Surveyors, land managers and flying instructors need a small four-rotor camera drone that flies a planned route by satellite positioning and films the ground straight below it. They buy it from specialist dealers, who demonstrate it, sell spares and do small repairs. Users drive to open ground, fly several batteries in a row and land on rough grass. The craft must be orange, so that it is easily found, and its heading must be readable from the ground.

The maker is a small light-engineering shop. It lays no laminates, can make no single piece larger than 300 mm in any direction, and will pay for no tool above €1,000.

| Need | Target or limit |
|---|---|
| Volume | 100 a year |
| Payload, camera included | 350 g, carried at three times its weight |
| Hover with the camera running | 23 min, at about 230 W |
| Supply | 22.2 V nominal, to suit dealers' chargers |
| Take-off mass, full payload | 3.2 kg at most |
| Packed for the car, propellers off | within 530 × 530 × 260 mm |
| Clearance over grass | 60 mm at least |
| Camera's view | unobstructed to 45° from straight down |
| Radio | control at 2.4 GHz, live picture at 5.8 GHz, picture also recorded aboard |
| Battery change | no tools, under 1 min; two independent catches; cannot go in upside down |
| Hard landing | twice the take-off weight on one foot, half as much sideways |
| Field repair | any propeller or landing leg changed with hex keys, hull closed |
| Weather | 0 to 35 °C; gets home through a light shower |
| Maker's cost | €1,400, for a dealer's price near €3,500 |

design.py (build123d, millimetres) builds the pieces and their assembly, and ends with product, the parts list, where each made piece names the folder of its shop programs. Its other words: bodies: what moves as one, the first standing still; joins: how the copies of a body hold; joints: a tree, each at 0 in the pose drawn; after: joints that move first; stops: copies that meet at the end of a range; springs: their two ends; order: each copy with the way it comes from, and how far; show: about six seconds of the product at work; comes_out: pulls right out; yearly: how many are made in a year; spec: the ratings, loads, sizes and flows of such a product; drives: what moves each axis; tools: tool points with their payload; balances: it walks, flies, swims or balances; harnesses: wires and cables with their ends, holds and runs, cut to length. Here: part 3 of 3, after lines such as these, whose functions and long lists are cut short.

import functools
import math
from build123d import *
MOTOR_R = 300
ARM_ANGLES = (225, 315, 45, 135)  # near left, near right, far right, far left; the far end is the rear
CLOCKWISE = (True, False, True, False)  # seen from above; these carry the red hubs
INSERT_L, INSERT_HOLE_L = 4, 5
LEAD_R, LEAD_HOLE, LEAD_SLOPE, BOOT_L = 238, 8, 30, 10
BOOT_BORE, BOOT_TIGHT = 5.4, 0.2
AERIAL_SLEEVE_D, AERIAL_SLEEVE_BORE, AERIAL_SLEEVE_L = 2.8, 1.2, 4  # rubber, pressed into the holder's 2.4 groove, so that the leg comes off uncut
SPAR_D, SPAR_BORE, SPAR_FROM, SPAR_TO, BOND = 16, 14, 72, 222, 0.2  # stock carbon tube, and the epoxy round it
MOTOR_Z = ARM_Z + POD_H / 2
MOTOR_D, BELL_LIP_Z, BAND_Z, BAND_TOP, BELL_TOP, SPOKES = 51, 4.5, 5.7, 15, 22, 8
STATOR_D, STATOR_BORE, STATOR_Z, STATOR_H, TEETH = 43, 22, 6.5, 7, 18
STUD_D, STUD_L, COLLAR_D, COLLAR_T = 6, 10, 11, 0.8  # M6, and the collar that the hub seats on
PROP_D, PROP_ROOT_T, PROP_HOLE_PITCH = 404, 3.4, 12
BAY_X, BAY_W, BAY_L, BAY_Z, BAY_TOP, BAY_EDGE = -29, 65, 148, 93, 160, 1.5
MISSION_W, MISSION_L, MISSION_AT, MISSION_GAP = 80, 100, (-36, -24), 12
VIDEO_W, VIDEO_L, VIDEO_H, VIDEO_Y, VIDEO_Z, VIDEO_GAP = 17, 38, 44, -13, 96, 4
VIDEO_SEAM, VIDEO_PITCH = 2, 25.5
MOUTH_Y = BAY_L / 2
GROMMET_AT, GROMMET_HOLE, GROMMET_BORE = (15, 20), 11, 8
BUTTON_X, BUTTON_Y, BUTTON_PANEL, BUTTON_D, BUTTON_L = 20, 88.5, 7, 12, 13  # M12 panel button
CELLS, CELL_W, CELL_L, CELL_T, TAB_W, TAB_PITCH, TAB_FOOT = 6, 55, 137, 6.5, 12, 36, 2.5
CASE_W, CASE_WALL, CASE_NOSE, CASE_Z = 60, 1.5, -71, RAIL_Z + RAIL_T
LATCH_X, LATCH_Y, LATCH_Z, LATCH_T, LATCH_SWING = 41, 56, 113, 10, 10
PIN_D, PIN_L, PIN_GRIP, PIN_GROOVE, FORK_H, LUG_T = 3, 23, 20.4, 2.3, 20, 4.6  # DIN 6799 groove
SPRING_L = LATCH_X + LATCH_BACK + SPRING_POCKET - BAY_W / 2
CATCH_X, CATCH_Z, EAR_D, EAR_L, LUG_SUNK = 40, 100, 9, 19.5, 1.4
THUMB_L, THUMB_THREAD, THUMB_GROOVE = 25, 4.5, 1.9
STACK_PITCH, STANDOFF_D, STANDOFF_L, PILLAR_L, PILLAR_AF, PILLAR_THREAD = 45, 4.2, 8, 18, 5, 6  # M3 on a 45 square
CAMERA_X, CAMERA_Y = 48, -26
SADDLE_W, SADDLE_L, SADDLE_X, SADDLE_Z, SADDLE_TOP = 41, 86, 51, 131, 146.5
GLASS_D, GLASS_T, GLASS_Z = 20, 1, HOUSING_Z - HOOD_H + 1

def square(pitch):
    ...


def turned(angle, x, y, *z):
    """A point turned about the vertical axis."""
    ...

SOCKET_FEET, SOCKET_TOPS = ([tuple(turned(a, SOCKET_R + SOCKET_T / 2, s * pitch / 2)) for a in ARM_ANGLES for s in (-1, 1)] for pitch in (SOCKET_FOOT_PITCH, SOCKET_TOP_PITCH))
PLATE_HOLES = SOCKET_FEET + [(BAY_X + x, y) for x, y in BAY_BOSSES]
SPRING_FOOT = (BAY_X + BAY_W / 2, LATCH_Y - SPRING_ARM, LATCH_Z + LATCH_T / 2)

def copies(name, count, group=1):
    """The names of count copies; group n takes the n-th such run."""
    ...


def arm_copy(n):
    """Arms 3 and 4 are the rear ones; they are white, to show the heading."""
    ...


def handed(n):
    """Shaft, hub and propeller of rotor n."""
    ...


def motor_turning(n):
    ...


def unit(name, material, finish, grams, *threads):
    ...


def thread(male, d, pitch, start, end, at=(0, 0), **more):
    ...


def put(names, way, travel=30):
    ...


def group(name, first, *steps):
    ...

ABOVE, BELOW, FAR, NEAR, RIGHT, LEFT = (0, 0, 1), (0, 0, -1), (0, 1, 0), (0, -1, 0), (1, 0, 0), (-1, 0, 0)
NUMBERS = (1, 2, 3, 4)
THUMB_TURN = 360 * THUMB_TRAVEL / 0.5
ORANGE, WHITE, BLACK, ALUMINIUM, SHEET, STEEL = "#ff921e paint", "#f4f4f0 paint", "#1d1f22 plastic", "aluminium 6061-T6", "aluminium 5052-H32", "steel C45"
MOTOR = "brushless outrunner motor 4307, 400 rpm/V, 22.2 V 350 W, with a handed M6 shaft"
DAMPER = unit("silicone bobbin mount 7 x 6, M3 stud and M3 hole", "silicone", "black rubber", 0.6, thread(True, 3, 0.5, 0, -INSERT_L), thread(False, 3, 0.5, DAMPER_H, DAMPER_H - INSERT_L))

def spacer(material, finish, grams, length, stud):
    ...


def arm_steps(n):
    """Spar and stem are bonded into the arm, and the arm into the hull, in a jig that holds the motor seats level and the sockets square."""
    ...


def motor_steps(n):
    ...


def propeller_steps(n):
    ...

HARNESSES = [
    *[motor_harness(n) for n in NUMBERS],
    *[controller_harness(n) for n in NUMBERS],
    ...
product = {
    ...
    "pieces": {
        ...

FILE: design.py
        "Motor bearing outer ring": unit(MOTOR, "bearing steel 100Cr6", "steel", 0.7),
        "Motor bearing inner ring": unit(MOTOR, "bearing steel 100Cr6", "steel", 0.3),
        "Motor bell": unit(MOTOR, ALUMINIUM, "aluminium", 6),
        "Motor flux ring": unit(MOTOR, STEEL, "black paint", 11),
        "Motor bell lip": unit(MOTOR, ALUMINIUM, "aluminium", 1),
        "Motor magnets": unit(MOTOR, STEEL, "chrome", 8),
        "Motor shaft left-hand": unit(MOTOR, "stainless steel 420", "steel", 3.3, thread(True, STUD_D, 1, BELL_TOP + STUD_L, BELL_TOP, left=True)),
        "Motor shaft right-hand": unit(MOTOR, "stainless steel 420", "steel", 3.3, thread(True, STUD_D, 1, BELL_TOP + STUD_L, BELL_TOP)),
        "Motor circlip": unit(MOTOR, "spring steel", "steel", 0.1),
        "Motor grub screw": unit(MOTOR, STEEL, "blackened steel", 0.1),
        "Clockwise propeller": unit(f"carbon propeller {PROP_D} mm, pitch 137 mm, clockwise", "carbon fibre", "#2f343c plastic", 22),
        "Anticlockwise propeller": unit(f"carbon propeller {PROP_D} mm, pitch 137 mm, anticlockwise", "carbon fibre", "#2f343c plastic", 22),
        "Spar": unit(f"roll-wrapped carbon tube {SPAR_D} x {SPAR_BORE}, {SPAR_TO - SPAR_FROM} long", "carbon fibre", "#2f343c plastic", 11),
        "Speed controller": unit("sensorless brushless speed controller 30 A, 22.2 V, with phase shunts, current limit set to 15 A, active braking and 3.5 mm bullet sockets", ALUMINIUM, "dark grey paint", 14),
        "Cell": unit("lithium polymer pouch cell 3.7 V 5000 mAh, 15 C", "lithium polymer", "aluminium", 106),
        "Cell thermistor": unit("film thermistor, 10k NTC", "PET", "#c98a2b plastic", 0.1),
        "Pack socket": unit("XT60I board socket with a signal pin, female", "PA6", "yellow plastic", 3.5),
        "Bay plug": unit("XT60I panel plug with a signal pin, male", "PA6", "yellow plastic", 4.5),
        "GNSS module": unit("GNSS receiver with patch antenna and compass, 5 V 0.3 W", "ABS", "white plastic", 24),
        "Radio": unit("2.4 GHz control and telemetry radio module, 5 V 1 W", ALUMINIUM, "steel", 10),
        "Video transmitter": unit("5.8 GHz video transmitter with microSD recorder, 12 V 6 W", ALUMINIUM, "#c9c8c4 paint", 48,
                                  *({"male": False, "d": 2.5, "pitch": 0.45, "from": [VIDEO_W / 2, y, VIDEO_H / 2 + z], "to": [VIDEO_W / 2 - INSERT_HOLE_L, y, VIDEO_H / 2 + z]} for y, z in square(VIDEO_PITCH))),
        "Camera": unit("board camera 32 x 32 with M12 lens, 12 V 2 W", "FR4", "black plastic", 16),

        "Window": unit(f"glass window {GLASS_D} x {GLASS_T}", "glass", "clear", 0.8),
        "Arming button": unit("push button M12 with lamp and leads, 3.3 V", "stainless steel 304", "stainless steel", 6, thread(True, BUTTON_D, 0.75, 0, -BUTTON_L)),
        "Button nut": unit("panel nut M12 x 0.75", "brass C360", "steel", 1, thread(False, BUTTON_D, 0.75, 0, 2)),
        "Grommet": unit(f"rubber grommet, bore {GROMMET_BORE}, for a hole of {GROMMET_HOLE}", "rubber EPDM", "black rubber", 0.4),
        "Lead boot": unit(f"rubber cable sleeve, bore {BOOT_BORE}, {BOOT_L} long", "rubber CR", "black rubber", 0.4),
        "Aerial sleeve": unit(f"rubber cable sleeve {AERIAL_SLEEVE_D}, bore {AERIAL_SLEEVE_BORE}, {AERIAL_SLEEVE_L} long", "rubber EPDM", "black rubber", 0.02),
        "Flight damper": DAMPER,
        "Payload damper": DAMPER,
        "Stack pillar": spacer(ALUMINIUM, "aluminium", 1.1, PILLAR_L, PILLAR_THREAD),
        "Shield post": spacer(ALUMINIUM, "aluminium", 1.1, PILLAR_L, PILLAR_THREAD),
        "Mission pillar": spacer(ALUMINIUM, "aluminium", 0.7, MISSION_GAP, INSERT_L),
        "Thumb screw": unit(f"captive knurled thumb screw M3 x {THUMB_L}, DIN 464 head, grooved for an E-clip", "stainless steel 304", "stainless steel", 4, thread(True, 3, 0.5, THUMB_THREAD - THUMB_L, -THUMB_L)),
        "Screw clip": {"bought": f"DIN6799 {THUMB_GROOVE}", "finish": "stainless steel"},
        "Latch pin": unit(f"headed clevis pin {PIN_D} x {PIN_L}, grooved for an E-clip", "stainless steel 304", "stainless steel", 1.4),
        "Pin clip": {"bought": f"DIN6799 {PIN_GROOVE}", "finish": "stainless steel"},
        "Clinch nut": {"bought": "CLINCH M3"},
        "Standoff": {"bought": f"STANDOFF M3x{STANDOFF_L}"},
        "Damper nut": {"bought": "ISO4032 M3", "finish": "stainless steel"},
        **{f"{name} insert": {"bought": "INSERT M3x4"} for name in ("Roof", "Floor", "Rail", "Lug", "Saddle", "Damper")},
        **{f"{name} insert": {"bought": "INSERT M2.5x4"} for name in ("Lid", "Pod", "Bulkhead", "Wall", "Case")},
        **{f"{name} screw": {"bought": size, "finish": "stainless steel"} for size, names in {
            "ISO7380 M3x5": ["Clip", "Flight"], "ISO7380 M3x6": ["Rail", "Baseplate", "Frame", "Shield", "Mission", "Saddle", "Damper"],
            "ISO7380 M3x8": ["Motor"], "ISO7380 M3x14": ["Stem"], "ISO7380 M2.5x5": ["Transmitter", "Wall"], "ISO7380 M2.5x6": ["Bulkhead"], "ISO4762 M3x8": ["Propeller"],
            "ISO4762 M2.5x8": ["Leg", "Lid"], "ISO4762 M2.5x16": ["Pack"], "TAPPING 2.2x6.5": ["Housing", "Camera"]}.items() for name in names},
    },
    "bodies": {
        "airframe": ["Hull-1"],
        **{f"rotor {n}": motor_turning(n) + handed(n)[1:] + copies("Propeller screw", 2, n) for n in NUMBERS},
        "latch": ["Latch-1"],
        "thumb screw": ["Thumb screw-1", "Screw clip-1"],
        "battery": ["Pack case-1", "Pack head-1", "Monitor board-1", "Pack socket-1", "Socket cover-1", "Nose pad-1", "Cell thermistor-1",
                    *copies("Cell", CELLS), *copies("Cell pad", 2), *copies("Tab spacer", 2), *copies("Case insert", 4), *copies("Pack screw", 4)],
    },
    # The knurled inserts are melted in
    "joins": [
        *[[insert, host, "press"] for name, count, host in (
            ("Lid", 4, "Hull-1"), ("Wall", 4, "Battery bay-1"), ("Roof", 4, "Battery bay-1"), ("Floor", 4, "Battery bay-1"), ("Bulkhead", 2, "Battery bay-1"), ("Lug", 1, "Battery bay-1"),
            ("Case", 4, "Pack case-1"), ("Saddle", 2, "Payload saddle-1"), ("Damper", 4, "Payload saddle-1")) for insert in copies(f"{name} insert", count)],
        *[[insert, f"Rail-{n}", "press"] for n in (1, 2) for insert in copies("Rail insert", 2, n)],
        *[[insert, arm_copy(n), "press"] for n in NUMBERS for insert in copies("Pod insert", 4, n)],
        *[[copy, "Hull-1", "glue"] for n in NUMBERS for copy in (f"Arm socket-{n}", f"Spar-{n}", arm_copy(n))],
        *[[f"{name}-{n}", f"{host}-{n}", "glue"] for n in NUMBERS for name, host in (("Spar", "Arm socket"), ("Motor stem", "Spar"))],
        *[[f"{name}-{n}", arm_copy(n), "glue"] for n in NUMBERS for name in ("Spar", "Motor stem", "Motor seat")],
        *[join for n in NUMBERS for join in ([f"Lead boot-{n}", arm_copy(n), "press"], [f"Foot-{n}", f"Leg-{n}", "press"], [f"Standoff-{n}", "Baseplate-1", "press"])],
        *[join for n in NUMBERS for join in ([f"Thermal pad-{n}", "Baseplate-1", "glue"], [f"Speed controller-{n}", f"Thermal pad-{n}", "glue"])],
        ["Lid gasket-1", "Hull-1", "glue"], ["Grommet-1", "Hull-1", "snap"], ["Aerial holder-1", "Leg-2", "glue"], ["Aerial sleeve-1", "Aerial holder-1", "press"],
        *[[clinch, "Baseplate-1", "press"] for clinch in copies("Clinch nut", 8)],
        *[[cell, "Monitor board-1", "solder"] for cell in copies("Cell", CELLS)], ["Pack socket-1", "Monitor board-1", "solder"],
        *[[f"Cell-{k}", f"Cell-{k + 1}", "glue"] for k in range(1, CELLS)], ["Cell pad-1", "Cell-1", "glue"], ["Cell pad-2", f"Cell-{CELLS}", "glue"],
        ["Mounting pad-1", "Inner plate-1", "glue"], ["Radio-1", "Mounting pad-1", "glue"], ["Mounting pad-2", "Shield-1", "glue"], ["GNSS module-1", "Mounting pad-2", "glue"],
        ["Nose pad-1", "Cell-3", "glue"], ["Cell thermistor-1", f"Cell-{CELLS}", "glue"], ["Cell thermistor-1", "Monitor board-1", "solder"],
        ["Socket cover-1", "Pack head-1", "press"], ["Window-1", "Camera housing-1", "glue"],
    ],
    "joints": [
        *[{"name": f"rotor {n}", "type": "hinge", "on": "airframe", "moves": f"rotor {n}", "at": turned(a, MOTOR_R, 0, MOTOR_Z + STATOR_Z), "axis": ABOVE} for n, a in zip(NUMBERS, ARM_ANGLES)],
        {"name": "latch", "type": "hinge", "on": "airframe", "moves": "latch", "at": [BAY_X + LATCH_X, LATCH_Y, LATCH_Z + LATCH_T / 2], "axis": BELOW, "range": [0, LATCH_SWING]},
        # Off its thread, the thumb screw stays in the pack's ear and leaves with the pack
        {"name": "thumb screw", "type": "screw", "on": "airframe", "moves": "thumb screw", "at": [BAY_X + CATCH_X, MOUTH_Y, CATCH_Z], "axis": FAR, "pitch": 0.5, "range": [0, THUMB_TURN], "comes_out": True},
        {"name": "battery", "type": "slide", "on": "airframe", "moves": "battery", "at": [BAY_X, 0, CASE_Z], "axis": FAR, "range": [0, BAY_L], "comes_out": True,
         "after": {"latch": LATCH_SWING, "thumb screw": THUMB_TURN}},
    ],
    "stops": [{"joint": "latch", "at": 0, "between": ["Latch-1", "Battery bay-1"]}, {"joint": "latch", "at": LATCH_SWING, "between": ["Latch-1", "Battery bay-1"]},
              {"joint": "battery", "at": 0, "between": ["Pack case-1", "Battery bay-1"]}],
    "springs": [{"copy": "Latch spring-1", "from": ["airframe", SPRING_FOOT], "to": ["latch", [SPRING_FOOT[0] + SPRING_L, *SPRING_FOOT[1:]]]}],
    # Direct drives: 0.024 N m/A, so 9 A without end and 15 A at most. A propeller lifts 6 N at 3,000 rpm and 0.12 N m in hover.
    # The current limit holds it to 17 N at 5,000 rpm; only an unloaded motor reaches the speed limit of 6,500 rpm. The hubs are tightened to 1.5 N m by the blades.
    "drives": [{"joint": f"rotor {n}", "by": [f"Motor stator-{n}", f"Motor magnets-{n}"], "rated": 0.21, "peak": 0.35, "speed": 39000} for n in NUMBERS],
    "tools": [{"on": "Payload saddle-1", "at": [SADDLE_X, CAMERA_Y, SADDLE_Z], "payload_kg": 0.35}],  # all that hangs on its four inserts, the camera included
    "balances": True,
    "harnesses": HARNESSES,
    "order": [
        {"put": ["Hull-1"]},
        *[step for n in NUMBERS for step in arm_steps(n)],
        put(copies("Lid insert", 4), ABOVE, 60),
        put("Grommet-1", BELOW), put("Arming button-1", FAR), {"put": ["Button nut-1"], "path": [[0, -30, 0], [0, 0, 60]]},
        *[step for n in NUMBERS for step in motor_steps(n)],
        put("Aerial holder-1", turned(ARM_ANGLES[1], -1, 0, -0.3)), put("Aerial sleeve-1", turned(ARM_ANGLES[1], *FAR)),
        group("saddle", "Payload saddle-1", put(copies("Saddle insert", 2), ABOVE), put(copies("Damper insert", 4), BELOW),
              put(copies("Payload damper", 4), BELOW), put("Camera lid-1", BELOW), put(copies("Damper screw", 4), BELOW)),
        put("@saddle", BELOW), put(copies("Saddle screw", 2), ABOVE, 70),
        *[group(f"rail {n}", f"Rail-{n}", put(copies("Rail insert", 2, n), ABOVE)) for n in (1, 2)],
        group("bay", "Battery bay-1", put(copies("Roof insert", 4), ABOVE), put(copies("Floor insert", 4), BELOW), put([*copies("Bulkhead insert", 2), "Lug insert-1"], FAR),
              put(copies("Wall insert", 4), LEFT), put("@rail 1", FAR, BAY_L), put("@rail 2", FAR, BAY_L), put(copies("Rail screw", 4), BELOW)),
        put("@bay", BELOW, 70),
        # Controllers and power board are soldered together on the bench, and go in and come out as one
        group("power deck", "Baseplate-1", put(copies("Standoff", 4) + copies("Clinch nut", 8), BELOW), put(copies("Thermal pad", 4), ABOVE), put(copies("Speed controller", 4), ABOVE),
              put(copies("Controller clip", 4), ABOVE), put(copies("Clip screw", 8), ABOVE), put("Power board-1", ABOVE, 50), put(copies("Stack pillar", 4), ABOVE)),
        put("@power deck", ABOVE, 50), put(copies("Baseplate screw", len(PLATE_HOLES)), ABOVE, 50),
        put("Bay plug-1", FAR), put(copies("Bulkhead screw", 2), FAR),
        group("flight deck", "Inner plate-1", put(copies("Flight damper", 4), ABOVE), put(copies("Damper nut", 4), BELOW), put("Flight board-1", ABOVE),
              put(copies("Flight screw", 4), ABOVE), put("Mounting pad-1", ABOVE), put("Radio-1", ABOVE)),
        put("@flight deck", ABOVE), put(copies("Frame screw", len(SOCKET_TOPS)), ABOVE), put(copies("Shield post", 4), ABOVE), put("Shield-1", ABOVE), put(copies("Shield screw", 4), ABOVE),
        put("Mounting pad-2", ABOVE), put("GNSS module-1", ABOVE),
        group("camera", "Camera housing-1", put("Window-1", ABOVE), put("Camera-1", ABOVE), put(copies("Camera screw", 4), ABOVE)),
        put("@camera", BELOW), put(copies("Housing screw", 4), BELOW),
        group("transmitter", "Video transmitter-1", put("Transmitter plate-1", RIGHT), put(copies("Transmitter screw", 4), RIGHT)),
        put("@transmitter", LEFT), put(copies("Wall screw", 4), LEFT),
        put(copies("Mission pillar", 4), BELOW), put("Mission board-1", BELOW), put(copies("Mission screw", 4), BELOW),
        put("Lid gasket-1", ABOVE, 50), put("Dome lid-1", ABOVE, 50), put(copies("Lid screw", 4), ABOVE),
        group("cell stack", "Monitor board-1", put("Pack socket-1", NEAR), *[put(cell, NEAR, 160) for cell in copies("Cell", CELLS)],
              put("Cell thermistor-1", NEAR, 160), put("Tab spacer-1", RIGHT), put("Tab spacer-2", LEFT), put("Cell pad-1", BELOW), put("Cell pad-2", NEAR, 160), put("Nose pad-1", NEAR)),
        group("pack", "Pack case-1", put(copies("Case insert", 4), FAR), put("@cell stack", FAR, 160), put("Pack head-1", FAR), put(copies("Pack screw", 4), FAR),
              put("Socket cover-1", FAR), put("Thumb screw-1", FAR), put("Screw clip-1", RIGHT)),
        put("@pack", FAR, 170), put("Latch spring-1", RIGHT), put("Latch-1", RIGHT), put("Latch pin-1", BELOW, 45), put("Pin clip-1", RIGHT),
        *[step for n in NUMBERS for step in propeller_steps(n)],
    ],
    "show": [{"light": True, "seconds": 0.5},
             *[{"move": {f"rotor {n}": (-360 if cw else 360) * turns for n, cw in zip(NUMBERS, CLOCKWISE)}, "seconds": seconds, "steady": True} for turns, seconds in ((1, 1.5), (12, 4))]],
    "spec": {
        "grams": 2350,
        "volts": 22.2, "watts": 230, "run_hours": 0.39,
        "loads": [{"on": "Motor base-1", "newtons": 20, "way": ABOVE},  # full thrust of one rotor in a gust
                  {"on": "Payload saddle-1", "newtons": 11, "way": BELOW}],  # the payload at three times its weight
    },
}
